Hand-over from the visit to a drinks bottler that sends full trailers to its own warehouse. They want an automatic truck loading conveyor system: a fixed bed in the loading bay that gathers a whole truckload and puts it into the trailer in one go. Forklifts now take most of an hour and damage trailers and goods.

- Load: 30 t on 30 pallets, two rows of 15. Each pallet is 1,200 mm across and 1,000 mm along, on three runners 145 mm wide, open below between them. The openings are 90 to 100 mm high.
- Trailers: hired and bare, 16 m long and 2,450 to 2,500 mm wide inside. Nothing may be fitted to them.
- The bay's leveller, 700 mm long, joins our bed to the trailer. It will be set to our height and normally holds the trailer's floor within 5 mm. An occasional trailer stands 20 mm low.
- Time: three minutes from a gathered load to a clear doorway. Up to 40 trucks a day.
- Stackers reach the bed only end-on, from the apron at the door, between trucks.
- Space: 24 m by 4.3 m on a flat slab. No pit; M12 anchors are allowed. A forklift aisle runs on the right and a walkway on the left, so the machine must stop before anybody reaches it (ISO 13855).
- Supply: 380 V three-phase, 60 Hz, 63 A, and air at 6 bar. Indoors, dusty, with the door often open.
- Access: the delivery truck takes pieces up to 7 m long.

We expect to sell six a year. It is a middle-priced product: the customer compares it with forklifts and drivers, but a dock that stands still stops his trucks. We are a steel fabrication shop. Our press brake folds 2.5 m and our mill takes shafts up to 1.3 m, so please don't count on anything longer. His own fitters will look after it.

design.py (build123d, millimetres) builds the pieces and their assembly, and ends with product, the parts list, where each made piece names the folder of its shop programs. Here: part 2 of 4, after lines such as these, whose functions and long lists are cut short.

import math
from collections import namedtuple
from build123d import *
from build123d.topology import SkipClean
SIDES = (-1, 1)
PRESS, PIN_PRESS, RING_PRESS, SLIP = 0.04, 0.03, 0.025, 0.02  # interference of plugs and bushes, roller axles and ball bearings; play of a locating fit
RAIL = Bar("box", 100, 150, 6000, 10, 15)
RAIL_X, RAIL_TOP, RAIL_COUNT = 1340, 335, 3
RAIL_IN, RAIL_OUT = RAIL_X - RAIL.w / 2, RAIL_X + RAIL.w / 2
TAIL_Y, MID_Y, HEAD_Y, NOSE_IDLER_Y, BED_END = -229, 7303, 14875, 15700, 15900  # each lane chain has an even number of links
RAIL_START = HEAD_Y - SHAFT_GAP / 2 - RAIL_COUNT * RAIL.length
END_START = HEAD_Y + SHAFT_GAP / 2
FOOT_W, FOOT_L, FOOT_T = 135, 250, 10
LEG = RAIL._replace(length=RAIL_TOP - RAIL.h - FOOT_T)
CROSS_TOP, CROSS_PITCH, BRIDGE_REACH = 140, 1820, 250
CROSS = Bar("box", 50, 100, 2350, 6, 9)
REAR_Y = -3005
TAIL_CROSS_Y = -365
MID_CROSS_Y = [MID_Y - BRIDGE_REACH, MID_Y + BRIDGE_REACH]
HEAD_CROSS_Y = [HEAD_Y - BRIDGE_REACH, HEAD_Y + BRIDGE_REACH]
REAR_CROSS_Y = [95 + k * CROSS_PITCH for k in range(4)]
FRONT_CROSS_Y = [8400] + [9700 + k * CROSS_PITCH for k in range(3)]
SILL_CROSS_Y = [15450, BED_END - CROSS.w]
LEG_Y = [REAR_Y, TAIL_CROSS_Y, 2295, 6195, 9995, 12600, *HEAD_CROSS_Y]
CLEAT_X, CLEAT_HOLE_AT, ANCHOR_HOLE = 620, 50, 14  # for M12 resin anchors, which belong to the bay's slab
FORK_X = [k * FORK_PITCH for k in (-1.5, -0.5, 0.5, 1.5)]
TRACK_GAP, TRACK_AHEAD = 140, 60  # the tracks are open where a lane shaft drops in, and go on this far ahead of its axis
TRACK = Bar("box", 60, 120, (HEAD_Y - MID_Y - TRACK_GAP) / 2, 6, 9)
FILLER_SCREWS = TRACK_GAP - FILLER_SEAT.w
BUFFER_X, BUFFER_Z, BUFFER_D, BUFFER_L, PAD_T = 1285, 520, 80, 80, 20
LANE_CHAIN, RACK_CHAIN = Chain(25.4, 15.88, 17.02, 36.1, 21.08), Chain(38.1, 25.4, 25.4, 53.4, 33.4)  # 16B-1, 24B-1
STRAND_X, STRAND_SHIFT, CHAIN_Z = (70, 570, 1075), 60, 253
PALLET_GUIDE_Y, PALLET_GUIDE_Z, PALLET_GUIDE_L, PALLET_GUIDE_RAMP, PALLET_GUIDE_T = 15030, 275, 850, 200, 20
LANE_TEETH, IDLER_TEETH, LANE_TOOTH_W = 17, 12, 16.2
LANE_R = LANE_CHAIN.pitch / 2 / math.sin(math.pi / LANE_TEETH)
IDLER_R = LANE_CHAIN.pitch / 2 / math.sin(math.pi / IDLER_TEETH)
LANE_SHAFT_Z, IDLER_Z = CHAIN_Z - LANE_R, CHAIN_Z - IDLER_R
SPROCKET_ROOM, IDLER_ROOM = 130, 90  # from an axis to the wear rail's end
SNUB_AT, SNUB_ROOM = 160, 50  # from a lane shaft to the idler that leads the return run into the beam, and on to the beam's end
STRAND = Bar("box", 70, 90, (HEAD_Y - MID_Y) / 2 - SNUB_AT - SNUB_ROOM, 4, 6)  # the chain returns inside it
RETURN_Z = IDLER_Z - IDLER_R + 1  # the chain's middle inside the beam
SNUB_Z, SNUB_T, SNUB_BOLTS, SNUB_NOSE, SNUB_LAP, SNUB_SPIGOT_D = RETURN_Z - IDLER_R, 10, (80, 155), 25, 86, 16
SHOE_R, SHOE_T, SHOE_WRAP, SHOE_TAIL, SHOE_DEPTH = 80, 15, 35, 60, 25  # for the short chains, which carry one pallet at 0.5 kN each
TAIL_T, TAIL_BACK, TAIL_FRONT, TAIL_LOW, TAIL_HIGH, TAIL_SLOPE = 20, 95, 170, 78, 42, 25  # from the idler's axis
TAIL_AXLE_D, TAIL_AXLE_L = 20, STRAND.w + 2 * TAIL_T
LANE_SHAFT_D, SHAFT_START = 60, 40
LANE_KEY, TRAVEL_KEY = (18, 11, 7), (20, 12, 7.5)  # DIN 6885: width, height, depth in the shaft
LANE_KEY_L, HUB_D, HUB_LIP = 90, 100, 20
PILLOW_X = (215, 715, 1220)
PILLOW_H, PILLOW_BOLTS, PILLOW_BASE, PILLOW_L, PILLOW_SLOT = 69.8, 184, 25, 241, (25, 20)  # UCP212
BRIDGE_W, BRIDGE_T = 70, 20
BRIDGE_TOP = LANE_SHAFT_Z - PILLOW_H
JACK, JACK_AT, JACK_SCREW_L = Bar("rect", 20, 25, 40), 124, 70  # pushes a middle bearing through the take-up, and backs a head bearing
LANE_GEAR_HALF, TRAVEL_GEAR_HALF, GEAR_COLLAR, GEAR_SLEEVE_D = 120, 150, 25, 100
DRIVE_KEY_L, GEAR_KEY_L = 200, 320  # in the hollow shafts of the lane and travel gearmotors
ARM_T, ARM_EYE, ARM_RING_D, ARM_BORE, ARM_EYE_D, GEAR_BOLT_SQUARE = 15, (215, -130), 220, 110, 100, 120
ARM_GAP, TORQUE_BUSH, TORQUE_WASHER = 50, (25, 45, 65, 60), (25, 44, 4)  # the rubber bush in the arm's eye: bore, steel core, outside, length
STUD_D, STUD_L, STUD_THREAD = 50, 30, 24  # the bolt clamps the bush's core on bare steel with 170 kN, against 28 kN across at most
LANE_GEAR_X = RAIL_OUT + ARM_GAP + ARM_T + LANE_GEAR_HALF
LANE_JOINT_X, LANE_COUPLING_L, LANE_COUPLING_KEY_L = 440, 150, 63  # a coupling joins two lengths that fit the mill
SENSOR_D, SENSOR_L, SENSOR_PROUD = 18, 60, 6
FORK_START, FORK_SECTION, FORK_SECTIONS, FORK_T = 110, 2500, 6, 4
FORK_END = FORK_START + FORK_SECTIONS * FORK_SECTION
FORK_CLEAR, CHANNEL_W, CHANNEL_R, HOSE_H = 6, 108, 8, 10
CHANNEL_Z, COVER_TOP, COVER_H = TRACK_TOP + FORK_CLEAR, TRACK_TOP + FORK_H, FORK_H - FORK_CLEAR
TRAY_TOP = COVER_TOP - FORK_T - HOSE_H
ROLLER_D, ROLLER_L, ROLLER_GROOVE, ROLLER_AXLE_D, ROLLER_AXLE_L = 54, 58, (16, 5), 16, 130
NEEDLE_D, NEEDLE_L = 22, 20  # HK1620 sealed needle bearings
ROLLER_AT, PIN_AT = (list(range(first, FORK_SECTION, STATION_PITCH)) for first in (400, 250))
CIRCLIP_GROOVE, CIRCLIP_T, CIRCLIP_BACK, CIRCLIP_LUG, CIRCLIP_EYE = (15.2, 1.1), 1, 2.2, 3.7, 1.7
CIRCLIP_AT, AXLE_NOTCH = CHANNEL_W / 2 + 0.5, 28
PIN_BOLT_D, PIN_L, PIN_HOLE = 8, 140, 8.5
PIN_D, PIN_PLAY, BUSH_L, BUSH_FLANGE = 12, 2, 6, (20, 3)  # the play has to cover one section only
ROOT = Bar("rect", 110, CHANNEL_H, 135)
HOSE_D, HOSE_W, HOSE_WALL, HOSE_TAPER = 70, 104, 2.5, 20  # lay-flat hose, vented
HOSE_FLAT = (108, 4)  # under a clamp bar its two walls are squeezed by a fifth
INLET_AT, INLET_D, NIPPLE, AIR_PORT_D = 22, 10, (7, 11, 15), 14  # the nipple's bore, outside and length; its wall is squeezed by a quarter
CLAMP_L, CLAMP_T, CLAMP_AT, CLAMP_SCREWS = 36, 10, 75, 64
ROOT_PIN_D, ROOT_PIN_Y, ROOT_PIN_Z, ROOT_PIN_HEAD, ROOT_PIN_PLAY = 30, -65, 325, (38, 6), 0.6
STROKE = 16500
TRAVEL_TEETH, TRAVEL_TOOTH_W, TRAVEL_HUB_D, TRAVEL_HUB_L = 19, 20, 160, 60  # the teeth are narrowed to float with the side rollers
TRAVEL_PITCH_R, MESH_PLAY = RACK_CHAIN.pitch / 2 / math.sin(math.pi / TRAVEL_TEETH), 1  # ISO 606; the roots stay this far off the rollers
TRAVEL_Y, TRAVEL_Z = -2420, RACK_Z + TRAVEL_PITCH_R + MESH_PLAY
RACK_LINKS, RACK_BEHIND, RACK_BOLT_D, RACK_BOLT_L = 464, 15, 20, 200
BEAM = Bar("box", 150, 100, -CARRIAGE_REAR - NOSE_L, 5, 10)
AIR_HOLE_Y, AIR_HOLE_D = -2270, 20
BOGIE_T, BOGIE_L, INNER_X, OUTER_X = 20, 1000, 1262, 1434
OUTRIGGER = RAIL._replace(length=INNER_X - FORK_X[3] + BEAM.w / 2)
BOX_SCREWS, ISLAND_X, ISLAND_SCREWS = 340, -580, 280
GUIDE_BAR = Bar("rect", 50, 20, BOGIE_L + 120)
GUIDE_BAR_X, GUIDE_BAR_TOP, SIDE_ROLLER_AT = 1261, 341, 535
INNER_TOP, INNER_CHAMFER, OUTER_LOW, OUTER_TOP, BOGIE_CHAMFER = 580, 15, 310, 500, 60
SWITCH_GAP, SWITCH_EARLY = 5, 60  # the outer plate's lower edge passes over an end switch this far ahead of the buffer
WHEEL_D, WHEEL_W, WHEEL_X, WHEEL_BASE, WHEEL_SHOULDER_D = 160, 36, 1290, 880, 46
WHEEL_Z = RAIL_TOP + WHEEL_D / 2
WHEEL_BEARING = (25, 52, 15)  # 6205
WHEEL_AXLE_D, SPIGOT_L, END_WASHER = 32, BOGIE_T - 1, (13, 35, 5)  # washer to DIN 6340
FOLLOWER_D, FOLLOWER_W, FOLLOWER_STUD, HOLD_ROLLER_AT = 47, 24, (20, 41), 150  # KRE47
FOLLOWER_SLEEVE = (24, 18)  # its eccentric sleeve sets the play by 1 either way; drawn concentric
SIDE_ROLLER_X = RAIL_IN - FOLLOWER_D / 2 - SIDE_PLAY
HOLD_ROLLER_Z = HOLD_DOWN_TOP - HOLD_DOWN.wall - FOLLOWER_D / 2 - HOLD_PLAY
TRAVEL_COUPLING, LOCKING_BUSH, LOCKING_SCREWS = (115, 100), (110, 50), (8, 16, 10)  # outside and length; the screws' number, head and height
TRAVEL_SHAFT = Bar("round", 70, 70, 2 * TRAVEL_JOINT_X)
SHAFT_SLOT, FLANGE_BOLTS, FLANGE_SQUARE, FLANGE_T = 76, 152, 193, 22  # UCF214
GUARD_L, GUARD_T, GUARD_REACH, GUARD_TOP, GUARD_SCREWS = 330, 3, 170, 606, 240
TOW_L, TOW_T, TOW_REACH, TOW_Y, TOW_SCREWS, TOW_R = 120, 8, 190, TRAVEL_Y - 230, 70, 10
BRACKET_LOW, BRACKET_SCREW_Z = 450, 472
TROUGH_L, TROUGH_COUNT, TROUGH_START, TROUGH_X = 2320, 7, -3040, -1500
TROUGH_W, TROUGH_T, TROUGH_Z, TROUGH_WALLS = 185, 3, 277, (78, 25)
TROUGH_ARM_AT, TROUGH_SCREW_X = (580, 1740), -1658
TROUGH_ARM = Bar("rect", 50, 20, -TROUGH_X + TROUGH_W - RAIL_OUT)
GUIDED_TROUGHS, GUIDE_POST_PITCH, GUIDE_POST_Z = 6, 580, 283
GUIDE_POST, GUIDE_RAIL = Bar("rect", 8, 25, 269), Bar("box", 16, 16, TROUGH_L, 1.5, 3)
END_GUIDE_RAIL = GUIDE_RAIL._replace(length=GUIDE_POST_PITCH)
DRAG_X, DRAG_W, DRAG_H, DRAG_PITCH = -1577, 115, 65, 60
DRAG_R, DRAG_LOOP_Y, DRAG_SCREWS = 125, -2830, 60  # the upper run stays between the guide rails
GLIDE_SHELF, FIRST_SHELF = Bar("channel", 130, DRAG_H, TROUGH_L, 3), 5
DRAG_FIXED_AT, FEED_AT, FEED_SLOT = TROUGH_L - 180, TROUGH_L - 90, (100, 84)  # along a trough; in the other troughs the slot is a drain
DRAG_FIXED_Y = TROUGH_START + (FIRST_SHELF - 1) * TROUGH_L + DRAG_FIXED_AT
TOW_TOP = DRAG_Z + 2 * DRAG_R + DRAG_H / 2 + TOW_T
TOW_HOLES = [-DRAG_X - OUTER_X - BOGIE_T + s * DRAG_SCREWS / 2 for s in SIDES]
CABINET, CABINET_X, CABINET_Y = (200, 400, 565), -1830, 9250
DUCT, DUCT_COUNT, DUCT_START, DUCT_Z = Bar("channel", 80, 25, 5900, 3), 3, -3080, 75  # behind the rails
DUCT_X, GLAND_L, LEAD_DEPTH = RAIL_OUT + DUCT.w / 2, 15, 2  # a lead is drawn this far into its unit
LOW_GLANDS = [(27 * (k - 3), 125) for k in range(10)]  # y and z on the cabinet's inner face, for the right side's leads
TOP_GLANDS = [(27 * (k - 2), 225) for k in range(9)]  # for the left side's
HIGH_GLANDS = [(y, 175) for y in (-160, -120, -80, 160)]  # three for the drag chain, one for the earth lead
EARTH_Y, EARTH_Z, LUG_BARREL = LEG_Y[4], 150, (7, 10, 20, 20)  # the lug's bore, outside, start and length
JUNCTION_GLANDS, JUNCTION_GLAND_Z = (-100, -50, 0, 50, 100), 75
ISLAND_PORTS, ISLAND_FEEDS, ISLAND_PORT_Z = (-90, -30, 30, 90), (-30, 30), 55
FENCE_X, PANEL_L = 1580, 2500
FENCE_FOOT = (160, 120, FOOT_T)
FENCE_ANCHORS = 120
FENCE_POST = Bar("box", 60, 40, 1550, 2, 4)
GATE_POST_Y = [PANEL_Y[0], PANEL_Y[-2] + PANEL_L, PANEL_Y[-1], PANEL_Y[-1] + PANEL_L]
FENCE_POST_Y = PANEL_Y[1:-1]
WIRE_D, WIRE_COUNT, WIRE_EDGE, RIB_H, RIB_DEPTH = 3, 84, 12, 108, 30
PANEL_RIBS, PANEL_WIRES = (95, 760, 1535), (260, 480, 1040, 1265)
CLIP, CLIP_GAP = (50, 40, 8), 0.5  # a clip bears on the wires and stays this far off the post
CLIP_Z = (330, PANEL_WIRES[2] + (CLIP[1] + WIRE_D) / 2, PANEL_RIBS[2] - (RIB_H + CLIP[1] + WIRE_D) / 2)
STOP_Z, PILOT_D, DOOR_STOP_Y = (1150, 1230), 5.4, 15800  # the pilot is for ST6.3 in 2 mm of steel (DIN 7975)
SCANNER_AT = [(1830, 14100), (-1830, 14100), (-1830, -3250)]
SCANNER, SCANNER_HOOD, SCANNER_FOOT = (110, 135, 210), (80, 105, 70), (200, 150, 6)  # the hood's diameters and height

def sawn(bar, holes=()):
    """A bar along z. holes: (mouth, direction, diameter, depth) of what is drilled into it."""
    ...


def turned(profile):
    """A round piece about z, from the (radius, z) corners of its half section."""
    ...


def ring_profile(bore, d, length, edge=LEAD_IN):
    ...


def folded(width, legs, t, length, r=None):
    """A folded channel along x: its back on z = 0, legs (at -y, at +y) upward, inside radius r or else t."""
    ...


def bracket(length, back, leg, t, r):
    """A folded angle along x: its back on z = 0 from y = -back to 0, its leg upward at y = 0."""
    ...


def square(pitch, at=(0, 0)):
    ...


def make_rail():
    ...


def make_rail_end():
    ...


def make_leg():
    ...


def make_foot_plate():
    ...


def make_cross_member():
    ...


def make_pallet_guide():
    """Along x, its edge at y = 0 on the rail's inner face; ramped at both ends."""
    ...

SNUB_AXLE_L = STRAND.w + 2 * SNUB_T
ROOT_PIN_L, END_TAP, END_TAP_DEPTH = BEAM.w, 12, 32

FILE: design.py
def make_sprocket_guard():
    blank = bracket(GUARD_L, GUARD_REACH, GUARD_TOP - BRACKET_LOW, GUARD_T, GUARD_T)
    with BuildPart() as part:
        add(blank)
        with BuildSketch(Plane.XZ):
            with Locations(*[(s * GUARD_SCREWS / 2, GUARD_TOP - BRACKET_SCREW_Z) for s in SIDES]):
                Circle(11 / 2)
        extrude(amount=GUARD_T, mode=Mode.SUBTRACT)
    return part.part


def make_tow_bracket():
    blank = bracket(TOW_L, TOW_REACH, TOW_TOP - BRACKET_LOW, TOW_T, TOW_R)
    with BuildPart() as part:
        add(blank)
        with BuildSketch(Plane.XZ):
            with Locations(*[(s * TOW_SCREWS / 2, TOW_TOP - BRACKET_SCREW_Z) for s in SIDES]):
                Circle(11 / 2)
        extrude(amount=TOW_T, mode=Mode.SUBTRACT)
        with BuildSketch():
            with Locations(*[(0, -y) for y in TOW_HOLES]):
                Circle(9 / 2)
        extrude(amount=TOW_T, mode=Mode.SUBTRACT)
    return part.part


# ======== Trough and fence
TROUGH_MIDDLE = TROUGH_X - TROUGH_W / 2
DRAG_OFFSET = TROUGH_MIDDLE - DRAG_X
TROUGH_HOLES = [(x, TROUGH_MIDDLE - TROUGH_SCREW_X) for x in TROUGH_ARM_AT] + [(DRAG_FIXED_AT, DRAG_OFFSET + s * DRAG_SCREWS / 2) for s in SIDES]


def make_trough():
    blank = folded(TROUGH_W, TROUGH_WALLS, TROUGH_T, TROUGH_L)
    with BuildPart() as part:
        add(blank)
        with BuildSketch():
            with Locations(*TROUGH_HOLES):
                Circle(9 / 2)
            with Locations((FEED_AT, DRAG_OFFSET)):
                RectangleRounded(*FEED_SLOT, 8)
        extrude(amount=TROUGH_T, mode=Mode.SUBTRACT)
    return part.part


def make_glide_shelf():
    return sawn(GLIDE_SHELF)


TROUGH_ARM_HOLES = [((0, TROUGH_ARM.h / 2, -TROUGH_SCREW_X - RAIL_OUT), (0, -1, 0), 8, TROUGH_ARM.h)]


def make_trough_arm():
    return sawn(TROUGH_ARM, TROUGH_ARM_HOLES)


def make_cable_duct():
    return sawn(DUCT)


def make_guide_post():
    return sawn(GUIDE_POST)


def make_guide_rail():
    return sawn(GUIDE_RAIL)


def make_end_guide_rail():
    return sawn(END_GUIDE_RAIL)


FENCE_POST_HOLES = [((FENCE_POST.w / 2, 0, z - FENCE_FOOT[2]), (-1, 0, 0), PILOT_D, FENCE_POST.wall) for z in CLIP_Z]
GATE_POST_HOLES = FENCE_POST_HOLES + [((0, FENCE_POST.h / 2, z - FENCE_FOOT[2]), (0, -1, 0), PILOT_D, FENCE_POST.h) for z in STOP_Z]


def make_fence_post():
    return sawn(FENCE_POST, FENCE_POST_HOLES)


def make_gate_post():
    return sawn(FENCE_POST, GATE_POST_HOLES)


def make_fence_foot():
    with BuildPart() as part:
        with BuildSketch():
            RectangleRounded(FENCE_FOOT[1], FENCE_FOOT[0], 8)
            with Locations(*[(0, s * FENCE_ANCHORS / 2) for s in SIDES]):
                Circle(ANCHOR_HOLE / 2, mode=Mode.SUBTRACT)
        extrude(amount=FENCE_FOOT[2])
    return part.part


# ======== Bought: fasteners. Screws in parts that turn or travel, and the draw screws, go in with thread-locking compound
HEXAGON = {8: (13, 5.3, 6.8), 10: (16, 6.4, 8.4), 12: (18, 7.5, 10.8), 16: (24, 10, 14.8), 20: (30, 12.5, 18), 24: (36, 15, 21.5)}  # across flats, head, nut
DOWN, UP = (Align.CENTER, Align.CENTER, Align.MAX), (Align.CENTER, Align.CENTER, Align.MIN)


def hex_bolt(d, length):
    with BuildPart() as part:
        with BuildSketch():
            RegularPolygon(HEXAGON[d][0] / 2, 6, major_radius=False)
        extrude(amount=HEXAGON[d][1])
        Cylinder(d / 2, length, align=DOWN)
    return part.part


def hex_nut(d, height=None):
    with BuildPart() as part:
        with BuildSketch():
            RegularPolygon(HEXAGON[d][0] / 2, 6, major_radius=False)
            Circle(d / 2, mode=Mode.SUBTRACT)
        extrude(amount=height or HEXAGON[d][2])
    return part.part


def socket_screw(profile, key, deep):
    blank = turned(profile)
    with BuildPart() as part:
        add(blank)
        with BuildSketch(Plane.XY.offset(max(z for _, z in profile))):
            RegularPolygon(key / 2, 6, major_radius=False)
        extrude(amount=-deep, mode=Mode.SUBTRACT)
    return part.part


def lock_nut():
    """M8, with its nylon collar."""
    blank = hex_nut(8)
    with BuildPart() as part:
        add(blank)
        with BuildSketch(Plane.XY.offset(HEXAGON[8][2])):
            Circle(12.2 / 2)
            Circle(8 / 2, mode=Mode.SUBTRACT)
        extrude(amount=2.4)
    return part.part


def cap_screw(d, length, head, key):
    return socket_screw([(0, -length), (d / 2, -length), (d / 2, 0), (head / 2, 0), (head / 2, d), (0, d)], key, 0.55 * d)


def set_screw(d, length):
    return socket_screw([(0, -length), (d / 2, -length), (d / 2, 0), (0, 0)], d / 2, 0.4 * d)


def tube(bore, d, length):
    return turned([(bore / 2, 0), (d / 2, 0), (d / 2, length), (bore / 2, length)])


def parallel_key(key, length):
    """Lies along z, its underside on y = 0."""
    with BuildPart() as part:
        with BuildSketch(Plane((0, 0, 0), x_dir=(0, 0, 1), z_dir=(0, 1, 0))):
            SlotOverall(length, key[0])
        extrude(amount=key[1])
    return part.part


def make_bearing_bolt():
    return hex_bolt(16, 70)


BEARING_WASHER, JACK_NUT_H = (17, 30, 3), 6


def make_bearing_washer():
    return tube(*BEARING_WASHER)


def make_bearing_nut():
    return hex_nut(16)


def make_jack_screw():
    return hex_bolt(12, JACK_SCREW_L)


def make_jack_nut():
    return hex_nut(12, JACK_NUT_H)


def make_earth_bolt():
    return hex_bolt(12, 20)


def make_flange_bolt():
    return hex_bolt(16, 40)


def make_torque_bolt():
    return hex_bolt(STUD_THREAD, 90)


def make_torque_washer():
    return tube(*TORQUE_WASHER)


def make_torque_bush():
    """A steel core and a steel jacket with rubber bonded between them, drawn as one"""
    bore, core, d, length = TORQUE_BUSH
    half = [(bore / 2, 0), (core / 2, 0), (core / 2, 4), (d / 2 - 1, 4), (d / 2, 6)]
    return turned(half + [(x, length - z) for x, z in reversed(half)])


def make_snub_bolt():
    return hex_bolt(10, SNUB_AXLE_L)


def make_web_bolt():
    return hex_bolt(12, 45)


def make_tail_bolt():
    return hex_bolt(12, 110)


def make_draw_screw():
    """Threaded up to its head, so that the axle has the whole take-up."""
    return hex_bolt(8, 110)


def make_spacer_screw():
    return cap_screw(8, 110, 13, 6)


def make_axle_bolt():
    return hex_bolt(12, 25)


def make_axle_washer():
    return tube(*END_WASHER)


def make_bracket_bolt():
    return hex_bolt(10, 20)


def make_mounting_screw():
    return cap_screw(8, 16, 13, 6)


def make_drag_chain_screw():
    return cap_screw(8, 25, 13, 6)


def make_drag_chain_nut():
    return lock_nut()


def make_button_screw():
    return cap_screw(6, 12, 10, 5)


def make_lid_screw():
    return socket_screw([(0, -8), (2.5, -8), (2.5, 0), (4.75, 0), (4.75, 0.4), (4.3, 1.1), (1.9, 2.75), (0, 2.75)], 3, 1.6)


def make_clamp_screw():
    return socket_screw([(0, -25), (4, -25), (4, -4.96), (8.96, 0), (0, 0)], 5, 3)


def make_filler_screw():
    return make_clamp_screw()


def make_tapping_screw():
    return socket_screw([(0, -19), (3.15, -19), (3.15, 0), (6, 0), (6, 2.5), (4, 4.6), (0, 4.6)], 4, 2.5)


HUB_SCREW_L = 16


def make_hub_screw():
    return set_screw(10, HUB_SCREW_L)


def make_collar_screw():
    return set_screw(8, 8)


def make_rack_nut():
    return hex_nut(20)


def make_follower_nut():
    return hex_nut(20)


def make_roller_axle():
    r, c, (groove, wide) = ROLLER_AXLE_D / 2, ROLLER_AXLE_D / 10, CIRCLIP_GROOVE
    flank = ROLLER_AXLE_L / 2 - CIRCLIP_AT
    end = [(0, 0), (r - c, 0), (r, c), (r, flank - wide), (groove / 2, flank - wide), (groove / 2, flank), (r, flank)]
    return turned(end + [(radius, ROLLER_AXLE_L - z) for radius, z in reversed(end)])


def make_axle_circlip():
    """As it sits in its groove."""
    r, taper, lug_r, gap = CIRCLIP_GROOVE[0] / 2, 0.5, 2, 2
    with BuildPart() as part:
        with BuildSketch():
            with Locations((-taper, 0)):
                Circle(r + CIRCLIP_BACK - taper)
            with PolarLocations(r + CIRCLIP_LUG - lug_r, 2, -17, 34, endpoint=True):
                Circle(lug_r)
                Circle(CIRCLIP_EYE / 2, mode=Mode.SUBTRACT)
            Circle(r, mode=Mode.SUBTRACT)
            Rectangle(r + CIRCLIP_LUG, gap, align=(Align.MIN, Align.CENTER), mode=Mode.SUBTRACT)
        extrude(amount=CIRCLIP_T)
    return part.part


def make_guide_pin():
    return hex_bolt(PIN_BOLT_D, PIN_L)


def make_guide_nut():
    return lock_nut()


def make_lane_key():
    return parallel_key(LANE_KEY, LANE_KEY_L)


def make_drive_key():
    return parallel_key(LANE_KEY, DRIVE_KEY_L)


def make_coupling_key():
    return parallel_key(LANE_KEY, LANE_COUPLING_KEY_L)


def make_gear_key():
    return parallel_key(TRAVEL_KEY, GEAR_KEY_L)


# ======== Bought: bearings
def make_needle_bearing():
    return tube(ROLLER_AXLE_D, NEEDLE_D, NEEDLE_L)


def make_wheel_inner_ring():
    return tube(WHEEL_BEARING[0], 33.6, WHEEL_BEARING[2])


def make_wheel_outer_ring():
    return tube(33.7, WHEEL_BEARING[1], WHEEL_BEARING[2])


def make_cam_follower():
    """Its roller turns on its stud; drawn as one piece"""
    (stud, length), (sleeve, deep), r = FOLLOWER_STUD, FOLLOWER_SLEEVE, FOLLOWER_D / 2
    return turned([(0, -length), (stud / 2, -length), (stud / 2, -deep), (sleeve / 2, -deep), (sleeve / 2, 0), (16, 0), (16, 1), (r, 1),
                   (r, FOLLOWER_W + 1), (0, FOLLOWER_W + 1)])


PILLOW_INSERT, FLANGE_INSERT = (-25.4, 39.7, 31), (0, 74.6, 65)  # ends of the inner ring, and its set screw


def bearing_insert(bore, ends, race):
    """The turning ring of a housed bearing; its race lies in the housing's groove."""
    r = bore / 2 + 8
    blank = turned([(bore / 2, ends[0]), (r, ends[0]), (r, race - 8), (r + 10, race - 8), (r + 10, race + 8), (r, race + 8), (r, ends[1]), (bore / 2, ends[1])])
    with BuildPart() as part:
        add(blank)
        with BuildSketch(Plane((0, 0, ends[2]), z_dir=(0, 1, 0))):
            Circle(4)
        extrude(amount=r, mode=Mode.SUBTRACT)
    return part.part


def housing_room(bore, race):
    r = bore / 2 + 8.05
    return turned([(0, -50), (r, -50), (r, race - 8.05), (r + 10, race - 8.05), (r + 10, race + 8.05), (r, race + 8.05), (r, 100), (0, 100)])


def make_pillow_block():
    room = housing_room(LANE_SHAFT_D, 0)
    with BuildPart() as part:
        with Locations((0, PILLOW_BASE / 2 - PILLOW_H, 0)):
            Box(PILLOW_L, PILLOW_BASE, BRIDGE_W)
        with BuildSketch():
            Circle(68)
            with Locations((0, -PILLOW_H / 2)):
                Rectangle(136, PILLOW_H)
        extrude(amount=22, both=True)
        with BuildSketch(Plane.XZ):
            with Locations(*[(s * PILLOW_BOLTS / 2, 0) for s in SIDES]):
                SlotOverall(*PILLOW_SLOT)
        extrude(amount=PILLOW_H, mode=Mode.SUBTRACT)
        add(room, mode=Mode.SUBTRACT)
    return part.part


def make_pillow_insert():
    return bearing_insert(LANE_SHAFT_D, PILLOW_INSERT, 0)


def make_flange_bearing():
    room = housing_room(TRAVEL_SHAFT.w, 31)
    with BuildPart() as part:
        with BuildSketch():
            RectangleRounded(FLANGE_SQUARE, FLANGE_SQUARE, 20)
            with Locations(*square(FLANGE_BOLTS)):
                Circle(9.5, mode=Mode.SUBTRACT)
        extrude(amount=FLANGE_T)
        Cylinder(78, 54, align=UP)
        add(room, mode=Mode.SUBTRACT)
    return part.part


def make_flange_insert():
    return bearing_insert(TRAVEL_SHAFT.w, (1, *FLANGE_INSERT[1:]), 31)


# ======== Bought: sprockets and chains
def tooth_ring(teeth, radius, chain, tip):
    """Teeth that roll on a straight run of the chain; one gap points along -y."""
    seat = chain.roller / 2 + 0.1

    def polar(r, angle):
        return r * math.sin(angle), -r * math.cos(angle)

    def flank(middle, side, share):
        run = share * math.sqrt((radius + tip) ** 2 - radius ** 2)
        return polar(math.hypot(radius, run), middle + side * ((run * 1.02 + seat) / radius - math.atan(run / radius)))

    with BuildSketch() as ring:
        with BuildLine():
            step = 2 * math.pi / teeth
            for k in range(teeth):
                gap = k * step
                ThreePointArc(flank(gap, -1, 1), flank(gap, -1, 0.65), flank(gap, -1, 0))
                ThreePointArc(flank(gap, -1, 0), polar(radius - seat - 0.2, gap), flank(gap, 1, 0))
                ThreePointArc(flank(gap, 1, 0), flank(gap, 1, 0.65), flank(gap, 1, 1))
                Line(flank(gap, 1, 1), flank(gap + step, -1, 1))
        make_face()
    return ring.sketch


def keyed_bore(d, key):
    with BuildSketch() as bore:
        Circle(d / 2)
        Rectangle(key[0], d / 2 - key[2] + key[1] + 0.4, align=(Align.CENTER, Align.MIN))
    return bore.sketch


def make_double_sprocket():
    teeth, bore = tooth_ring(LANE_TEETH, LANE_R, LANE_CHAIN, 7), keyed_bore(LANE_SHAFT_D, LANE_KEY)
    with BuildPart() as part:
        Cylinder(HUB_D / 2, STRAND_SHIFT + 2 * HUB_LIP)
        for s in SIDES:
            extrude(Pos(0, 0, s * STRAND_SHIFT / 2) * teeth, amount=LANE_TOOTH_W / 2, both=True)
        extrude(bore, amount=HUB_D, both=True, mode=Mode.SUBTRACT)
        with BuildSketch(Plane.ZX):
            Circle(5)
        extrude(amount=HUB_D, mode=Mode.SUBTRACT)
    return part.part


def make_idler():
    teeth = tooth_ring(IDLER_TEETH, IDLER_R, LANE_CHAIN, 6)
    with BuildPart() as part:
        extrude(teeth, amount=LANE_TOOTH_W / 2, both=True)
        Cylinder(32, 44)
        Cylinder(14.05, 44, mode=Mode.SUBTRACT)
        Cylinder(20.05, 30.1, mode=Mode.SUBTRACT)
    return part.part


def make_idler_sleeve():
    with BuildPart() as part:
        Cylinder(14, STRAND.w)
        Cylinder(20, 30)
        Cylinder(TAIL_AXLE_D / 2, STRAND.w, mode=Mode.SUBTRACT)
    return part.part


def make_travel_sprocket():
    teeth = tooth_ring(TRAVEL_TEETH, TRAVEL_PITCH_R, RACK_CHAIN, 11)
    with BuildPart() as part:
        Cylinder(TRAVEL_HUB_D / 2, TRAVEL_HUB_L, align=UP)
        extrude(Pos(0, 0, TRAVEL_HUB_L - TRAVEL_TOOTH_W / 2) * teeth, amount=TRAVEL_TOOTH_W / 2, both=True)
        Cylinder(LOCKING_BUSH[0] / 2, TRAVEL_HUB_L, align=UP, mode=Mode.SUBTRACT)
    return part.part


def keyless(outside, length):
    """Slit cones that a ring of screws draws tight on the travel shaft; drawn as one ring with the screws' heads"""
    blank, (count, head, high) = turned(ring_profile(TRAVEL_SHAFT.w, outside, length)), LOCKING_SCREWS
    with BuildPart() as part:
        add(blank)
        with BuildSketch(Plane.XY.offset(length)):
            with PolarLocations((TRAVEL_SHAFT.w + outside) / 4, count):
                Circle(head / 2)
                RegularPolygon(head / 4, 6, major_radius=False, mode=Mode.SUBTRACT)
        extrude(amount=high)
    return part.part


def make_locking_bush():
    return keyless(*LOCKING_BUSH)


def coupling(d, key, outside, length):
    """A rigid sleeve with a set screw over each key."""
    bore = keyed_bore(d, key)
    with BuildPart() as part:
        Cylinder(outside / 2, length)
        chamfer(part.edges().filter_by(GeomType.CIRCLE), 2)
        extrude(bore, amount=length, both=True, mode=Mode.SUBTRACT)
        with BuildSketch(Plane.ZX):
            with GridLocations(length / 2, 0, 2, 1):
                Circle(5)
        extrude(amount=outside, mode=Mode.SUBTRACT)
    return part.part


def make_lane_coupling():
    return coupling(LANE_SHAFT_D, LANE_KEY, HUB_D, LANE_COUPLING_L)


def make_travel_coupling():
    return keyless(*TRAVEL_COUPLING)


def loop(bends, offset):
    """The face inside a clockwise path round bends (x, y, radius); a negative radius bends the other way."""
    def point(bend, angle):
        return bend[0] + (bend[2] + offset) * math.cos(angle), bend[1] + (bend[2] + offset) * math.sin(angle)

    pairs = list(zip(bends, bends[1:] + bends[:1]))
    normals = [math.atan2(b[1] - a[1], b[0] - a[0]) + math.acos((a[2] - b[2]) / math.dist(a[:2], b[:2])) for a, b in pairs]
    with BuildSketch() as face:
        with BuildLine():
            for k, (a, b) in enumerate(pairs):
                come, go = normals[k - 1], normals[k]
                wrap = -((come - go) % math.tau) if a[2] > 0 else (go - come) % math.tau
                ThreePointArc(point(a, come), point(a, come + wrap / 2), point(a, go))
                Line(point(a, go), point(b, go))
        make_face()
    return face.sketch


def chain_of(chain, band, rollers):
    """Two rows of link plates and pin heads, each row drawn as one band, with the rollers between them"""
    with BuildPart() as part:
        with BuildSketch(Plane.XY.offset(-chain.inner / 2)):
            with Locations(*rollers):
                Circle(chain.roller / 2)
        extrude(amount=chain.inner)
        extrude([Pos(0, 0, z) * face for z in (-chain.outer / 2, chain.inner / 2) for face in band.faces()], amount=(chain.outer - chain.inner) / 2, dir=(0, 0, 1))
    return part.part


TEETH_AT = {LANE_R: LANE_TEETH, IDLER_R: IDLER_TEETH}


def lane_chain(first, last, returns):
    """first, last: (y, z, radius) of its two sprockets; returns: the bends of the return run, whose rollers are left out but for one on each idler"""
    bends = [first, last, *returns]
    band = loop(bends, LANE_CHAIN.height / 2) - loop(bends, -LANE_CHAIN.height / 2)
    rollers, ends = [(y, RETURN_Z) for y, _, r in returns if r == -IDLER_R], []
    for (y, z, r), way, teeth in ((first, -1, TEETH_AT[first[2]]), (last, 1, TEETH_AT[last[2]])):
        seats = [k * math.tau / teeth for k in range(1, teeth // 2 + 1)]
        rollers += [(y + way * r * math.sin(angle), z - r * math.cos(angle)) for angle in seats]
        ends.append(y - way * r * math.pi / teeth * (2 - teeth % 2))
    links = round((ends[1] - ends[0]) / LANE_CHAIN.pitch)
    return chain_of(LANE_CHAIN, band, rollers + [(ends[0] + k * (ends[1] - ends[0]) / links, CHAIN_Z) for k in range(links + 1)])


def over(y, r=IDLER_R):
    """The return run's bend over an idler or a shoe."""
    return y, RETURN_Z - r, -r


def make_rear_chain():
    return lane_chain((TAIL_Y, IDLER_Z, IDLER_R), (MID_Y, LANE_SHAFT_Z, LANE_R), [over(MID_Y - SNUB_AT)])


def make_front_chain():
    return lane_chain((MID_Y, LANE_SHAFT_Z, LANE_R), (HEAD_Y, LANE_SHAFT_Z, LANE_R), [over(HEAD_Y - SNUB_AT), over(MID_Y + SNUB_AT)])


def make_short_chain():
    return lane_chain((HEAD_Y, LANE_SHAFT_Z, LANE_R), (NOSE_IDLER_Y, IDLER_Z, IDLER_R), [over(HEAD_Y + SPROCKET_ROOM, SHOE_R)])


RACK_L, RACK_EYE = RACK_LINKS * RACK_CHAIN.pitch, 30


def make_rack_chain():
    """Along x from its first pin, with an anchor bolt pinned to each end."""
    with BuildSketch() as band:
        with Locations((RACK_L / 2, 0)):
            SlotCenterToCenter(RACK_L, RACK_CHAIN.height)
    links = chain_of(RACK_CHAIN, band.sketch, [(k * RACK_CHAIN.pitch, 0) for k in range(1, RACK_LINKS)])
    with BuildPart() as part:
        for x, way in ((0, -1), (RACK_L, 1)):
            with BuildSketch(Plane((x - way * 10, 0, 0), z_dir=(way, 0, 0))):
                Rectangle(RACK_CHAIN.inner + 2, RACK_CHAIN.inner + 2)
            extrude(amount=RACK_EYE + 10)
            with BuildSketch(Plane((x + way * RACK_EYE, 0, 0), z_dir=(way, 0, 0))):
                Circle(RACK_BOLT_D / 2)
            extrude(amount=RACK_BOLT_L)
        add(links)
    return part.part


def with_glands(body, glands, d=20):
    """glands: (place on the body, direction) of its cable glands, sockets and air ports."""
    with BuildPart() as part:
        add(body)
        for at, way in glands:
            with BuildSketch(Plane(at, z_dir=way)):
                RegularPolygon(d / 2, 6, major_radius=False)
                Circle(0.375 * d, mode=Mode.SUBTRACT)
            extrude(amount=GLAND_L)
    return part.part


# ======== Bought: gearmotors; the output runs along z, the motor points along x
LANE_MOTOR, TRAVEL_MOTOR, MOTOR_RISE, GEAR_FRONT = (260, 520), (300, 650), 60, 170  # diameter and length with brake
GEAR_TAP_DEPTH, TERMINAL_X, TERMINAL_L, TERMINAL_H, ADAPTER_L, ENCODER_L = 32, 400, 160, 70, 80, 50


def motor_glands(motor):
    """On the terminal box and on the encoder, both toward the fan's end."""
    return [(TERMINAL_X + TERMINAL_L / 2, MOTOR_RISE + (motor[0] + TERMINAL_H) / 2, 0), (GEAR_FRONT + ADAPTER_L + motor[1] + ENCODER_L, MOTOR_RISE, 0)]

def gearmotor(half, motor):
    d, length = motor
    axis = Plane((GEAR_FRONT, MOTOR_RISE, 0), x_dir=(0, 1, 0), z_dir=(1, 0, 0))
    with BuildPart() as part:
        with BuildSketch() as case:
            Polygon((-150, -140), (GEAR_FRONT, -140), (GEAR_FRONT, 220), (0, 220), (-150, 110), align=None)
            fillet(case.vertices(), 35)
        extrude(amount=half, both=True)
        with BuildSketch(axis):
            Circle(half - 15)
        extrude(amount=ADAPTER_L)
        with BuildSketch(axis.offset(ADAPTER_L)):
            Circle(d / 2 - 18)
            with PolarLocations(d / 2 - 12, 24):
                Rectangle(24, 6)
        extrude(amount=0.6 * length)
        with BuildSketch(axis.offset(ADAPTER_L + 0.6 * length)):
            Circle(d / 2)
        extrude(amount=0.4 * length)
        fillet(part.edges().filter_by(GeomType.CIRCLE).sort_by(Axis.X)[-1], 25)
        with BuildSketch(axis.offset(ADAPTER_L + length)):
            Circle(30)  # encoder
        extrude(amount=ENCODER_L)
        with Locations((TERMINAL_X, MOTOR_RISE + d / 2 + TERMINAL_H / 2 - 20, 0)):
            Box(TERMINAL_L, TERMINAL_H + 40, 140)
        Cylinder(GEAR_SLEEVE_D / 2 + 0.05, 2 * half, mode=Mode.SUBTRACT)
        Cylinder(GEAR_SLEEVE_D / 2 + 20.05, 80.1, mode=Mode.SUBTRACT)
        for s in SIDES:
            with BuildSketch(Plane.XY.offset(s * half)):
                with Locations(*square(GEAR_BOLT_SQUARE)):
                    Circle(8)
            extrude(amount=-s * GEAR_TAP_DEPTH, mode=Mode.SUBTRACT)
    return with_glands(part.part, [(at, (1, 0, 0)) for at in motor_glands(motor)], 24)


def hollow_output(half, d, key):
    bore = keyed_bore(d, key)
    with BuildPart() as part:
        Cylinder(GEAR_SLEEVE_D / 2, 2 * (half + GEAR_COLLAR))
        Cylinder(GEAR_SLEEVE_D / 2 + 20, 80)
        extrude(bore, amount=half + GEAR_COLLAR, both=True, mode=Mode.SUBTRACT)
        with BuildSketch(Plane((0, 0, half + GEAR_COLLAR / 2), z_dir=(-1, 0, 0))):
            Circle(4)
        extrude(amount=GEAR_SLEEVE_D, mode=Mode.SUBTRACT)
    return part.part


def make_lane_gearmotor():
    return gearmotor(LANE_GEAR_HALF, LANE_MOTOR)


def make_lane_output():
    return hollow_output(LANE_GEAR_HALF, LANE_SHAFT_D, LANE_KEY)


def make_travel_gearmotor():
    return gearmotor(TRAVEL_GEAR_HALF, TRAVEL_MOTOR)


def make_travel_output():
    return hollow_output(TRAVEL_GEAR_HALF, TRAVEL_SHAFT.w, TRAVEL_KEY)


# ======== Bought: air, electrics and guarding
def lift_hose(keep):
    """Along x from the fork's first section, with its clamped ends and its inlet nipple below. One hose, drawn as two rigid halves"""
    length, shut = FORK_SECTIONS * FORK_SECTION, CLAMP_AT - CLAMP_L / 2
    ends = [(shut + CLAMP_L, *HOSE_FLAT), (shut, *HOSE_FLAT), (shut - HOSE_TAPER, HOSE_W, HOSE_H)]
    with BuildPart() as part:
        for x, wide, high in [(-x, *size) for x, *size in ends] + [(length + x, *size) for x, *size in reversed(ends)]:
            with BuildSketch(Plane.YZ.offset(x)):
                with Locations((0, high / 2)):
                    SlotOverall(wide, high)
        loft(ruled=True)
        with BuildSketch(Plane.YZ.offset(HOSE_TAPER - shut)):
            with Locations((0, HOSE_H / 2)):
                SlotOverall(HOSE_W - 2 * HOSE_WALL, HOSE_H - 2 * HOSE_WALL)
        extrude(amount=length + 2 * (shut - HOSE_TAPER), mode=Mode.SUBTRACT)
        with Locations((-INLET_AT, 0, 0)):
            Cylinder(NIPPLE[1] / 2, NIPPLE[2], align=DOWN)
        with Locations((-INLET_AT, 0, HOSE_H / 2)):
            Cylinder(NIPPLE[0] / 2, NIPPLE[2] + HOSE_H, align=DOWN, mode=Mode.SUBTRACT)
        with Locations(*[(x, s * CLAMP_SCREWS / 2, 0) for x in (-CLAMP_AT, length + CLAMP_AT) for s in SIDES]):
            Cylinder(4.5, 20, mode=Mode.SUBTRACT)
        split(bisect_by=Plane.XY.offset(HOSE_H / 2), keep=keep)
    return part.part


def make_lift_hose():
    """The actuator's fixed part, which lies on the tray."""
    return lift_hose(Keep.BOTTOM)


def make_lift_hose_crown():
    """The same hose's top, which rises and falls with the cover."""
    return lift_hose(Keep.TOP)


def make_air_fitting():
    with BuildPart() as part:
        with BuildSketch():
            RegularPolygon(10.5, 6, major_radius=False)
        extrude(amount=22)
        Cylinder(AIR_PORT_D / 2, 10, align=DOWN)
        Cylinder(4.5, 50, mode=Mode.SUBTRACT)
        Cylinder(6.05, 22, align=UP, mode=Mode.SUBTRACT)
    return part.part


def make_buffer():
    r = BUFFER_D / 2
    return turned([(0, -14), (6, -14), (6, 0), (r, 0), (r, BUFFER_L - 8), (r - 8, BUFFER_L), (0, BUFFER_L)])


def plug(bar):
    """For the open end of a hollow section."""
    inside = (bar.w - 2 * bar.wall + PRESS, bar.h - 2 * bar.wall + PRESS)
    with BuildPart() as part:
        with BuildSketch():
            RectangleRounded(bar.w, bar.h, bar.r)
        extrude(amount=5)
        with BuildSketch():
            RectangleRounded(*inside, bar.r - bar.wall + 1)
            Rectangle(inside[0] - 6, inside[1] - 6, mode=Mode.SUBTRACT)
        extrude(amount=-20)
    return part.part


def make_rail_plug():
    return plug(RAIL)


def make_track_plug():
    return plug(TRACK)


def make_beam_plug():
    return plug(BEAM)


def make_guide_plug():
    return plug(GUIDE_RAIL)


def make_grommet():
    bore, r, lip, low = 6.25, AIR_HOLE_D / 2, AIR_HOLE_D / 2 + 2, -BEAM.wall
    return turned([(bore, low - 2), (r, low - 2), (lip, low), (r, low), (r, 0), (lip, 0), (lip, 2), (bore, 2)])


def barrel_sensor():
    """Looks along z; its lock nut is drawn as a collar"""
    r = SENSOR_D / 2
    return turned([(0, -SENSOR_L), (r, -SENSOR_L), (r, 0), (12, 0), (12, SENSOR_PROUD), (0, SENSOR_PROUD)])


def make_end_switch():
    return barrel_sensor()


def make_photocell():
    return barrel_sensor()


EARTH_LUG_T = 2


def make_earth_lug():
    """A ring terminal, its barrel along x."""
    bore, d, start, length = LUG_BARREL
    with BuildPart() as part:
        with BuildSketch():
            Circle(11)
            Rectangle(start + 2, d, align=(Align.MIN, Align.CENTER))
            Circle(13 / 2, mode=Mode.SUBTRACT)
        extrude(amount=EARTH_LUG_T)
        with BuildSketch(Plane((start, 0, d / 2 + 0.5), z_dir=(1, 0, 0))):
            Circle(d / 2)
            Circle(bore / 2, mode=Mode.SUBTRACT)
        extrude(amount=length)
    return part.part


def flanged_box(size, screws, hole=9, flange=3):
    with BuildPart() as part:
        with BuildSketch():
            RectangleRounded(*size[:2], 6)
        extrude(amount=size[2])
        with BuildSketch():
            Rectangle(screws + 24, min(size[1], 70))
            with Locations(*[(s * screws / 2, 0) for s in SIDES]):
                Circle(hole / 2, mode=Mode.SUBTRACT)
        extrude(amount=flange)
    return part.part


JUNCTION, ISLAND, STOP_BOX = (300, 150, 150), (240, 110, 70), (56, 56, 55)
STOP_GLAND, SCANNER_GLAND = (-STOP_BOX[0] / 2, 18, 35), (0, -SCANNER[1] / 2, 165)


def make_junction_box():
    return with_glands(flanged_box(JUNCTION, BOX_SCREWS), [((x, JUNCTION[1] / 2, JUNCTION_GLAND_Z), (0, 1, 0)) for x in JUNCTION_GLANDS], 24)


def make_valve_island():
    blank = flanged_box(ISLAND, ISLAND_SCREWS)
    with BuildPart() as part:
        add(blank)
        with Locations((0, 0, ISLAND[2])):
            with GridLocations(ISLAND[0] / 4, 0, 3, 1):
                Box(6, ISLAND[1], 50, mode=Mode.SUBTRACT)
        with Locations(*[(x, -ISLAND[1] / 4, ISLAND[2]) for x in ISLAND_PORTS]):
            Cylinder(11, 18, align=UP)  # hand valve that vents this outlet's fork
    outlets = [((x, -ISLAND[1] / 2, ISLAND_PORT_Z), (0, -1, 0)) for x in ISLAND_PORTS]
    return with_glands(part.part, outlets + [((-ISLAND[0] / 2, y, ISLAND_PORT_Z), (-1, 0, 0)) for y in ISLAND_FEEDS], 22)


def make_stop_button():
    blank = flanged_box(STOP_BOX, STOP_Z[1] - STOP_Z[0], 7)
    with BuildPart() as part:
        add(blank)
        with Locations((0, 0, STOP_BOX[2])):
            Cylinder(11, 15, align=UP)
        with Locations((0, 0, STOP_BOX[2] + 15)):
            Cylinder(20, 12, align=UP)
    return with_glands(part.part, [(STOP_GLAND, (-1, 0, 0))], 12)


def make_safety_scanner():
    """On its floor stand; the beam leaves through the cone."""
    narrow, wide, high = SCANNER_HOOD
    with BuildPart() as part:
        with BuildSketch():
            RectangleRounded(*SCANNER_FOOT[:2], 10)
            with GridLocations((SCANNER_FOOT[0] + SCANNER[0]) / 2, 0, 2, 1):
                Circle(ANCHOR_HOLE / 2, mode=Mode.SUBTRACT)
        extrude(amount=SCANNER_FOOT[2])
        with BuildSketch():
            RectangleRounded(*SCANNER[:2], 15)
        extrude(amount=SCANNER[2])
        with Locations((0, 0, SCANNER[2])):
            Cone(narrow / 2, wide / 2, high, align=UP)
    return with_glands(part.part, [(SCANNER_GLAND, (0, -1, 0))], 12)


def make_terminal_cabinet():
    with BuildPart() as part:
        with BuildSketch():
            RectangleRounded(*CABINET[:2], 8)
        extrude(amount=CABINET[2])
        with Locations((-CABINET[0] / 2, 0, CABINET[2] - 220)):
            Box(6, CABINET[1] - 40, 400)  # door
        with Locations(*[(0, CABINET[1] / 2, z) for z in (120, 220, 320, 420)]):
            Box(110, 60, 45)  # sockets for the controller's power and signals, the air supply, and the bay's contacts
        with Locations((0, CABINET[1] / 2, CABINET[2] - 50)):
            Cylinder(20, 50, rotation=(90, 0, 0))  # emergency stop for the left walkway
    return with_glands(part.part, [((CABINET[0] / 2, y, z), (1, 0, 0)) for y, z in LOW_GLANDS + HIGH_GLANDS + TOP_GLANDS], 22)


DRAG_SIDE, DRAG_BAR = 8, 6


def drag_links(band, bars, bracket=None):
    """Along x: two side bands for the links, the cross bars, and an end bracket for two screws at (x, y)"""
    with BuildPart() as frame:
        extrude([Pos(0, 0, z) * band.face() for z in (-DRAG_W / 2, DRAG_W / 2 - DRAG_SIDE)], amount=DRAG_SIDE, dir=(0, 0, 1))
        if bracket:
            with Locations(bracket):
                Box(DRAG_PITCH, DRAG_BAR, DRAG_W)
                with Locations(*[(0, 0, s * DRAG_SCREWS / 2) for s in SIDES]):
                    Cylinder(9 / 2, DRAG_BAR, rotation=(90, 0, 0), mode=Mode.SUBTRACT)
    bar = Box(DRAG_PITCH / 2, DRAG_BAR, DRAG_W - 2 * DRAG_SIDE)
    with SkipClean():
        return frame.part + [at * bar for at in bars]


def drag_run(end, y, face):
    """A straight run at height y, from the bend to its end bracket, which lies on the lower (-1) or upper (1) face."""
    skin = (DRAG_H - DRAG_BAR) / 2
    with BuildSketch() as band:
        with Locations((DRAG_LOOP_Y, y)):
            Rectangle(end + DRAG_PITCH / 2 - DRAG_LOOP_Y, DRAG_H, align=(Align.MIN, Align.CENTER))
    bars = [Pos(end - k * DRAG_PITCH, y + s * skin) for k in range(1, int((end - DRAG_LOOP_Y) / DRAG_PITCH)) for s in SIDES]
    return drag_links(band.sketch, bars, (end, y + face * skin))


def make_drag_chain():
    """The run that lies in the trough, on y = 0. One chain is drawn as three rigid parts, whose runs keep their length at home"""
    return drag_run(DRAG_FIXED_Y, 0, -1)


def make_drag_chain_loop():
    """The same chain's bend, which goes half as far as the carriage."""
    with BuildSketch() as band:
        with Locations((DRAG_LOOP_Y, DRAG_R)):
            Circle(DRAG_R + DRAG_H / 2)
            Circle(DRAG_R - DRAG_H / 2, mode=Mode.SUBTRACT)
            Rectangle(4 * DRAG_R, 4 * DRAG_R, align=(Align.MIN, Align.CENTER), mode=Mode.SUBTRACT)
    bars = [Pos(DRAG_LOOP_Y, DRAG_R) * Rot(0, 0, angle) * Pos(0, DRAG_R + s * (DRAG_H / 2 - DRAG_BAR)) for angle in range(15, 180, 30) for s in SIDES]
    return drag_links(band.sketch, bars)


def make_drag_chain_end():
    """The same chain's upper run, which hangs under the tow bracket."""
    return drag_run(TOW_Y, 2 * DRAG_R, 1)


def make_fence_panel():
    """Along y from a post's middle; square wires"""
    bends = [(x, z + k * RIB_H / 2) for z in PANEL_RIBS for k, x in ((-1, 0), (0, RIB_DEPTH), (1, 0))]
    pitch = (PANEL_L - 2 * WIRE_EDGE) / (WIRE_COUNT - 1)
    path = [(0, bends[0][1] - WIRE_D), *bends, (0, bends[-1][1] + WIRE_D)]
    with BuildPart() as upright:
        with BuildSketch(Plane.XZ):
            Polygon(*[(x + WIRE_D, z) for x, z in path], *reversed(path), align=None)
        extrude(amount=WIRE_D / 2, both=True)
    level = Box(WIRE_D, PANEL_L - 2 * (WIRE_EDGE - WIRE_D), WIRE_D)
    with SkipClean():
        return Part() + ([Pos(0, WIRE_EDGE + k * pitch, 0) * upright.part for k in range(WIRE_COUNT)]
                         + [Pos(x + WIRE_D + 1, PANEL_L / 2, z) * level for x, z in bends + [(0, z) for z in PANEL_WIRES]])


def make_panel_clip():
    """Grips the end wires of two panels."""
    with BuildPart() as part:
        with BuildSketch():
            RectangleRounded(CLIP[0], CLIP[1], 4)
            Circle(7 / 2, mode=Mode.SUBTRACT)
        extrude(amount=CLIP[2])
        with Locations(*[(s * WIRE_EDGE, 0, 0) for s in SIDES]):
            Box(WIRE_D, CLIP[1], WIRE_D - CLIP_GAP, align=UP, mode=Mode.SUBTRACT)
    return part.part


def make_post_cap():
    with BuildPart() as part:
        with BuildSketch(Plane.XY.offset(5)):
            RectangleRounded(FENCE_POST.w + 6, FENCE_POST.h + 6, FENCE_POST.r + 3)
        extrude(amount=-42)
        with BuildSketch():
            RectangleRounded(FENCE_POST.w - PRESS, FENCE_POST.h - PRESS, FENCE_POST.r - 1)
        extrude(amount=-42, mode=Mode.SUBTRACT)
    return part.part


# ======== Places
def along_y(x, y, z, way=1):
    """The piece's z runs along the bed, its y is up."""
    return Plane((x, y, z), x_dir=(-way, 0, 0), z_dir=(0, way, 0)).location


def along_x(x, y, z, way=1):
    """The piece's z runs across the bed, its y is up."""
    return Plane((x, y, z), x_dir=(0, way, 0), z_dir=(way, 0, 0)).location


def outward(side, x, y, z):
    return along_x(side * x, y, z, side)


def inward(side, x, y, z):
    return along_x(side * x, y, z, -side)


def lengthwise(x, y, z, up=1, way=1):
    """The piece's x runs along the bed, its z is up or down."""
    return Plane((x, y, z), x_dir=(0, way, 0), z_dir=(0, 0, up)).location


def near_face(side, x, t):
    """Where a plate of thickness t starts if it lies from x outward on that side."""
    return x if side > 0 else -x - t


PLACED = {}  # piece name -> the two corners of the box round each copy


def placed(make, places):
    piece = make()
    box, places = piece.bounding_box(), list(places)
    ends = [[tuple((at * Pos(corner)).position) for corner in (box.min, box.max)] for at in places]
    PLACED[make.__name__[5:].replace("_", " ").capitalize()] = [(tuple(map(min, a, b)), tuple(map(max, a, b))) for a, b in ends]
    return [at * piece for at in places]


def names(kinds, where=lambda x, y, z: True):
    """The copies of these pieces ("Leg, Rail") whose middles pass the test."""
    return [f"{kind}-{k + 1}" for kind in kinds.split(", ") for k, (low, high) in enumerate(PLACED[kind]) if where(*((a + b) / 2 for a, b in zip(low, high)))]


def close_to(x=None, y=None, reach=60):
    return lambda cx, cy, cz: (x is None or abs(cx - x) < reach) and (y is None or abs(cy - y) < reach)


def joined(how, firsts, seconds):
    """A join for each pair of copies that touch."""
    def boxes(kinds):
        return [(f"{kind}-{k + 1}", box) for kind in kinds.split(", ") for k, box in enumerate(PLACED[kind])]

    pairs = {tuple(sorted((a, b))) for a, p in boxes(firsts) for b, q in boxes(seconds)
             if a != b and all(p[0][i] < q[1][i] + 0.1 and q[0][i] < p[1][i] + 0.1 for i in range(3))}
    return [[a, b, how] for a, b in sorted(pairs)]


def put(copies, way=(0, 0, 1), travel=150, **more):
    return {"put": copies, "from": list(way), "travel": travel, **more}


def in_turn(copies, way=(0, 0, 1), travel=150):
    """Lengths that butt against each other go in as two sets."""
    return [put(copies[k::2], way, travel) for k in range(2)]


def both_sides(kinds, way, travel, where=lambda x, y, z: True):
    """From outside (way 1) or from the middle of the bed (way -1)."""
    return [put(names(kinds, lambda x, y, z: s * x > 0 and where(x, y, z)), (s * way, 0, 0), travel) for s in SIDES]


def route(body, d, *corners):
    """Points and directions along a cable, its corners rounded to three and a half diameters."""
    points = [Vector(corner) for corner in corners]
    ways = [(b - a).normalized() for a, b in zip(points, points[1:])]
    stations = [(points[0], ways[0])]
    for corner, come, go in zip(points[1:], ways, ways[1:]):
        back = max(3.5 * d * math.tan(math.radians(come.get_angle(go)) / 2), d)
        stations += [(corner - come * back, come), (corner + go * back, go)]
    return [[body, [round(v, 1) for v in at], [round(v, 3) for v in way]] for at, way in stations + [(points[-1], ways[-1])]]


def lead_in(at, gland, way, reach):
    """The last two corners of a cable that ends in a gland of the copy placed by at."""
    return [(at * Pos(Vector(gland) + Vector(way) * out)).position for out in (GLAND_L + reach, -LEAD_DEPTH)]


if __name__ == "__main__":
    strands = [s * x for s in SIDES for x in STRAND_X]
    shifted = [s * (x + STRAND_SHIFT) for s in SIDES for x in STRAND_X]
    shafts = [(s, y) for y in (MID_Y, HEAD_Y) for s in SIDES]
    tails = [(along_x(x, y, IDLER_Z, way), way if x > 0 else -way) for y, way in ((TAIL_Y, 1), (NOSE_IDLER_Y, -1)) for x in strands]
    cheek = STRAND.w / 2 + TAIL_T
    feet = [Pos(near_face(s, RAIL_IN, FOOT_W), y - LEG.h / 2 - 5, 0) for y in LEG_Y for s in SIDES]
    # side, way along the bed, and where the buffer meets its seat
    stops = [(s, way, TRAVEL_Y + STROKE * (way > 0) + way * (BOGIE_L / 2 + PAD_T + BUFFER_L)) for way in SIDES for s in SIDES]
    switches = [(s, TRAVEL_Y + STROKE * (s > 0) + s * (BOGIE_L / 2 - BOGIE_CHAMFER - SWITCH_EARLY)) for s in SIDES]
    switch_z = OUTER_LOW - SWITCH_GAP - SENSOR_PROUD
    cross_y = REAR_CROSS_Y + FRONT_CROSS_Y + SILL_CROSS_Y
    long_cross_y = [REAR_Y, TAIL_CROSS_Y, *MID_CROSS_Y, *HEAD_CROSS_Y]
    fillers = [(x, y + TRACK_AHEAD - TRACK_GAP / 2) for x in FORK_X for y in (MID_Y, HEAD_Y)]
    filler_seats = [(x, y + s * FILLER_SCREWS / 2) for x, y in fillers for s in SIDES]
    cleats = [(s * CLEAT_X, y + CROSS.w / 2) for y in cross_y + MID_CROSS_Y + HEAD_CROSS_Y for s in SIDES]
    # strand, shaft, and the way from it to the beam
    snub_ends = [(x, y, way) for xs, y, way in ((strands, MID_Y, -1), (shifted, MID_Y, 1), (shifted, HEAD_Y, -1)) for x in xs]
    snubs = [(along_x(x, y + way * SNUB_AT, SNUB_Z, way), math.copysign(1, x) * way * (1 if x in strands else -1)) for x, y, way in snub_ends]
    idlers = [at for at, out in tails + snubs]
    runs = [(x, TAIL_Y + IDLER_ROOM) for x in strands] + [(x, MID_Y + SPROCKET_ROOM) for x in shifted]
    rail_z = RAIL_TOP - RAIL.h / 2
    rack_ends = ((RAIL_START, -1), (RAIL_START + RAIL_COUNT * RAIL.length, 1))
    pillows = [(s, x, y) for s, y in shafts for x in PILLOW_X]
    pillow_bolts = [Pos(s * x, y + k * PILLOW_BOLTS / 2, BRIDGE_TOP) for s, x, y in pillows for k in SIDES]
    jacks = [along_y(s * x, y, BRIDGE_TOP + JACK.h / 2, 1 if y == MID_Y else -1) for s, x, y in pillows]
    earth = outward(-1, RAIL_OUT, EARTH_Y, EARTH_Z)
    key_z = LANE_SHAFT_Z + LANE_SHAFT_D / 2 - LANE_KEY[2]
    gear_key_z = TRAVEL_Z + TRAVEL_SHAFT.w / 2 - TRAVEL_KEY[2]
    travel_gear = along_x(0, TRAVEL_Y, TRAVEL_Z, -1)
    lane_outputs = [outward(s, LANE_GEAR_X, HEAD_Y, LANE_SHAFT_Z) for s in SIDES]
    # each torque arm, with the side on which its gearmotor lies
    arms = [(along_x(near_face(s, RAIL_OUT + ARM_GAP, ARM_T), HEAD_Y, LANE_SHAFT_Z), s) for s in SIDES] + [(travel_gear * Pos(0, 0, -TRAVEL_GEAR_HALF - ARM_T), 1)]
    eyes = [at * Pos(*ARM_EYE, -ARM_GAP if side > 0 else ARM_T + ARM_GAP) * Rot(90 - 90 * side, 0, 0) for at, side in arms]  # on the face that takes the reaction
    sections = [(x, FORK_START + k * FORK_SECTION) for x in FORK_X for k in range(FORK_SECTIONS)]
    stations = [(x, y + at) for x, y in sections for at in ROLLER_AT]
    pins = [(x, y + at) for x, y in sections for at in PIN_AT]
    bush_face = CHANNEL_W / 2 + BUSH_L + BUSH_FLANGE[1]
    clamps = [(x, y) for x in FORK_X for y in (FORK_START - CLAMP_AT, FORK_END + CLAMP_AT)]
    clamp_z, root_z = TRAY_TOP + HOSE_FLAT[1], CHANNEL_Z + ROOT.h / 2
    root_pins = [along_x(x + math.copysign(BEAM.w / 2, x), ROOT_PIN_Y, ROOT_PIN_Z, -math.copysign(1, x)) for x in FORK_X]
    wheels = [(s, TRAVEL_Y + k * WHEEL_BASE / 2) for s in SIDES for k in SIDES]
    bearing_x = (WHEEL_X, WHEEL_X + WHEEL_W - WHEEL_BEARING[2])
    outer_face, cheek_x = OUTER_X + BOGIE_T, FORK_X[2] + BEAM.w / 2
    washers = ([at * Pos(0, 0, ROOT_PIN_L) for at in root_pins] + [inward(s, INNER_X, y, WHEEL_Z) for s, y in wheels]
               + [outward(s, outer_face, y, WHEEL_Z) for s, y in wheels])
    flanges = [outward(s, cheek_x + BOGIE_T, TRAVEL_Y, TRAVEL_Z) for s in SIDES] + [inward(s, INNER_X, TRAVEL_Y, TRAVEL_Z) for s in SIDES]
    followers = ([Pos(s * SIDE_ROLLER_X, TRAVEL_Y + k * SIDE_ROLLER_AT, GUIDE_BAR_TOP - GUIDE_BAR.h) * Rot(180, 0, 0) for s in SIDES for k in SIDES]
                 + [inward(s, OUTER_X, TRAVEL_Y + k * HOLD_ROLLER_AT, HOLD_ROLLER_Z) for s in SIDES for k in SIDES])
    box_x = OUTRIGGER.length / 2 - INNER_X
    troughs = [TROUGH_START + k * TROUGH_L for k in range(TROUGH_COUNT)]
    trough_arm_y = [y + at for y in troughs for at in TROUGH_ARM_AT]
    guide_x = (TROUGH_X + GUIDE_POST.w / 2, TROUGH_X - TROUGH_W - GUIDE_POST.w / 2)
    guide_z, guide_end = GUIDE_POST_Z + GUIDE_POST.length + GUIDE_RAIL.h / 2, troughs[GUIDED_TROUGHS] + END_GUIDE_RAIL.length
    # the top of what each drag chain screw clamps, and its thickness
    drag_ends = [(Pos(DRAG_X + k * DRAG_SCREWS / 2, y, z), t + DRAG_BAR)
                 for y, z, t in ((DRAG_FIXED_Y, TROUGH_Z + TROUGH_T + DRAG_BAR, TROUGH_T), (TOW_Y, TOW_TOP, TOW_T)) for k in SIDES]
    fence_y = FENCE_POST_Y + GATE_POST_Y
    mesh_x = FENCE_X + FENCE_POST.w / 2
    clips = [along_x(mesh_x + CLIP_GAP, y, z) for y in fence_y for z in CLIP_Z]
    lane_gears = [along_x(s * LANE_GEAR_X, HEAD_Y, LANE_SHAFT_Z) for s in SIDES]
    button_posts = ((0, -1), (2, -1), (3, 1))
    post_buttons = [along_y(FENCE_X, GATE_POST_Y[k] + way * FENCE_POST.h / 2, sum(STOP_Z) / 2, way) * Rot(0, 0, 90) for k, way in button_posts]
    door_buttons = [outward(s, RAIL_OUT, DOOR_STOP_Y, rail_z) * Rot(0, 0, 90 - 90 * s) for s in SIDES]
    button_holes = [Pos(k * (STOP_Z[1] - STOP_Z[0]) / 2, 0, 3) for k in SIDES]
    scanners = [Pos(x, y, 0) * Rot(0, 0, 180 * (y < 0)) for x, y in SCANNER_AT]
    flip, upright = Rot(180, 0, 0), Rot(-90, 0, 0)
    boss = Pos(0, 0, JACK.w / 2) * Rot(0, 90, 0) * Pos(0, 0, -JACK.length / 2)  # a block's hole along z

    assembly = Compound(children=[
        *placed(make_foot_plate, feet),  # Foot plate
        *placed(make_leg, [Pos(s * RAIL_X, y, FOOT_T) for y in LEG_Y for s in SIDES]),  # Leg
        *placed(make_rail, [along_y(s * RAIL_X, RAIL_START + k * RAIL.length, rail_z) for s in SIDES for k in range(RAIL_COUNT)]),  # Rail
        *placed(make_rail_end, [along_y(s * RAIL_X, END_START, rail_z) * Rot(0, 0, 90 - 90 * s) for s in SIDES]),  # Rail end
        *placed(make_pallet_guide, [lengthwise(s * RAIL_IN, PALLET_GUIDE_Y + PALLET_GUIDE_L / 2, PALLET_GUIDE_Z, way=s) for s in SIDES]),  # Pallet guide
        *placed(make_cross_member, [along_x(-CROSS.length / 2, y, CROSS_TOP - CROSS.h / 2) for y in cross_y]),  # Cross member
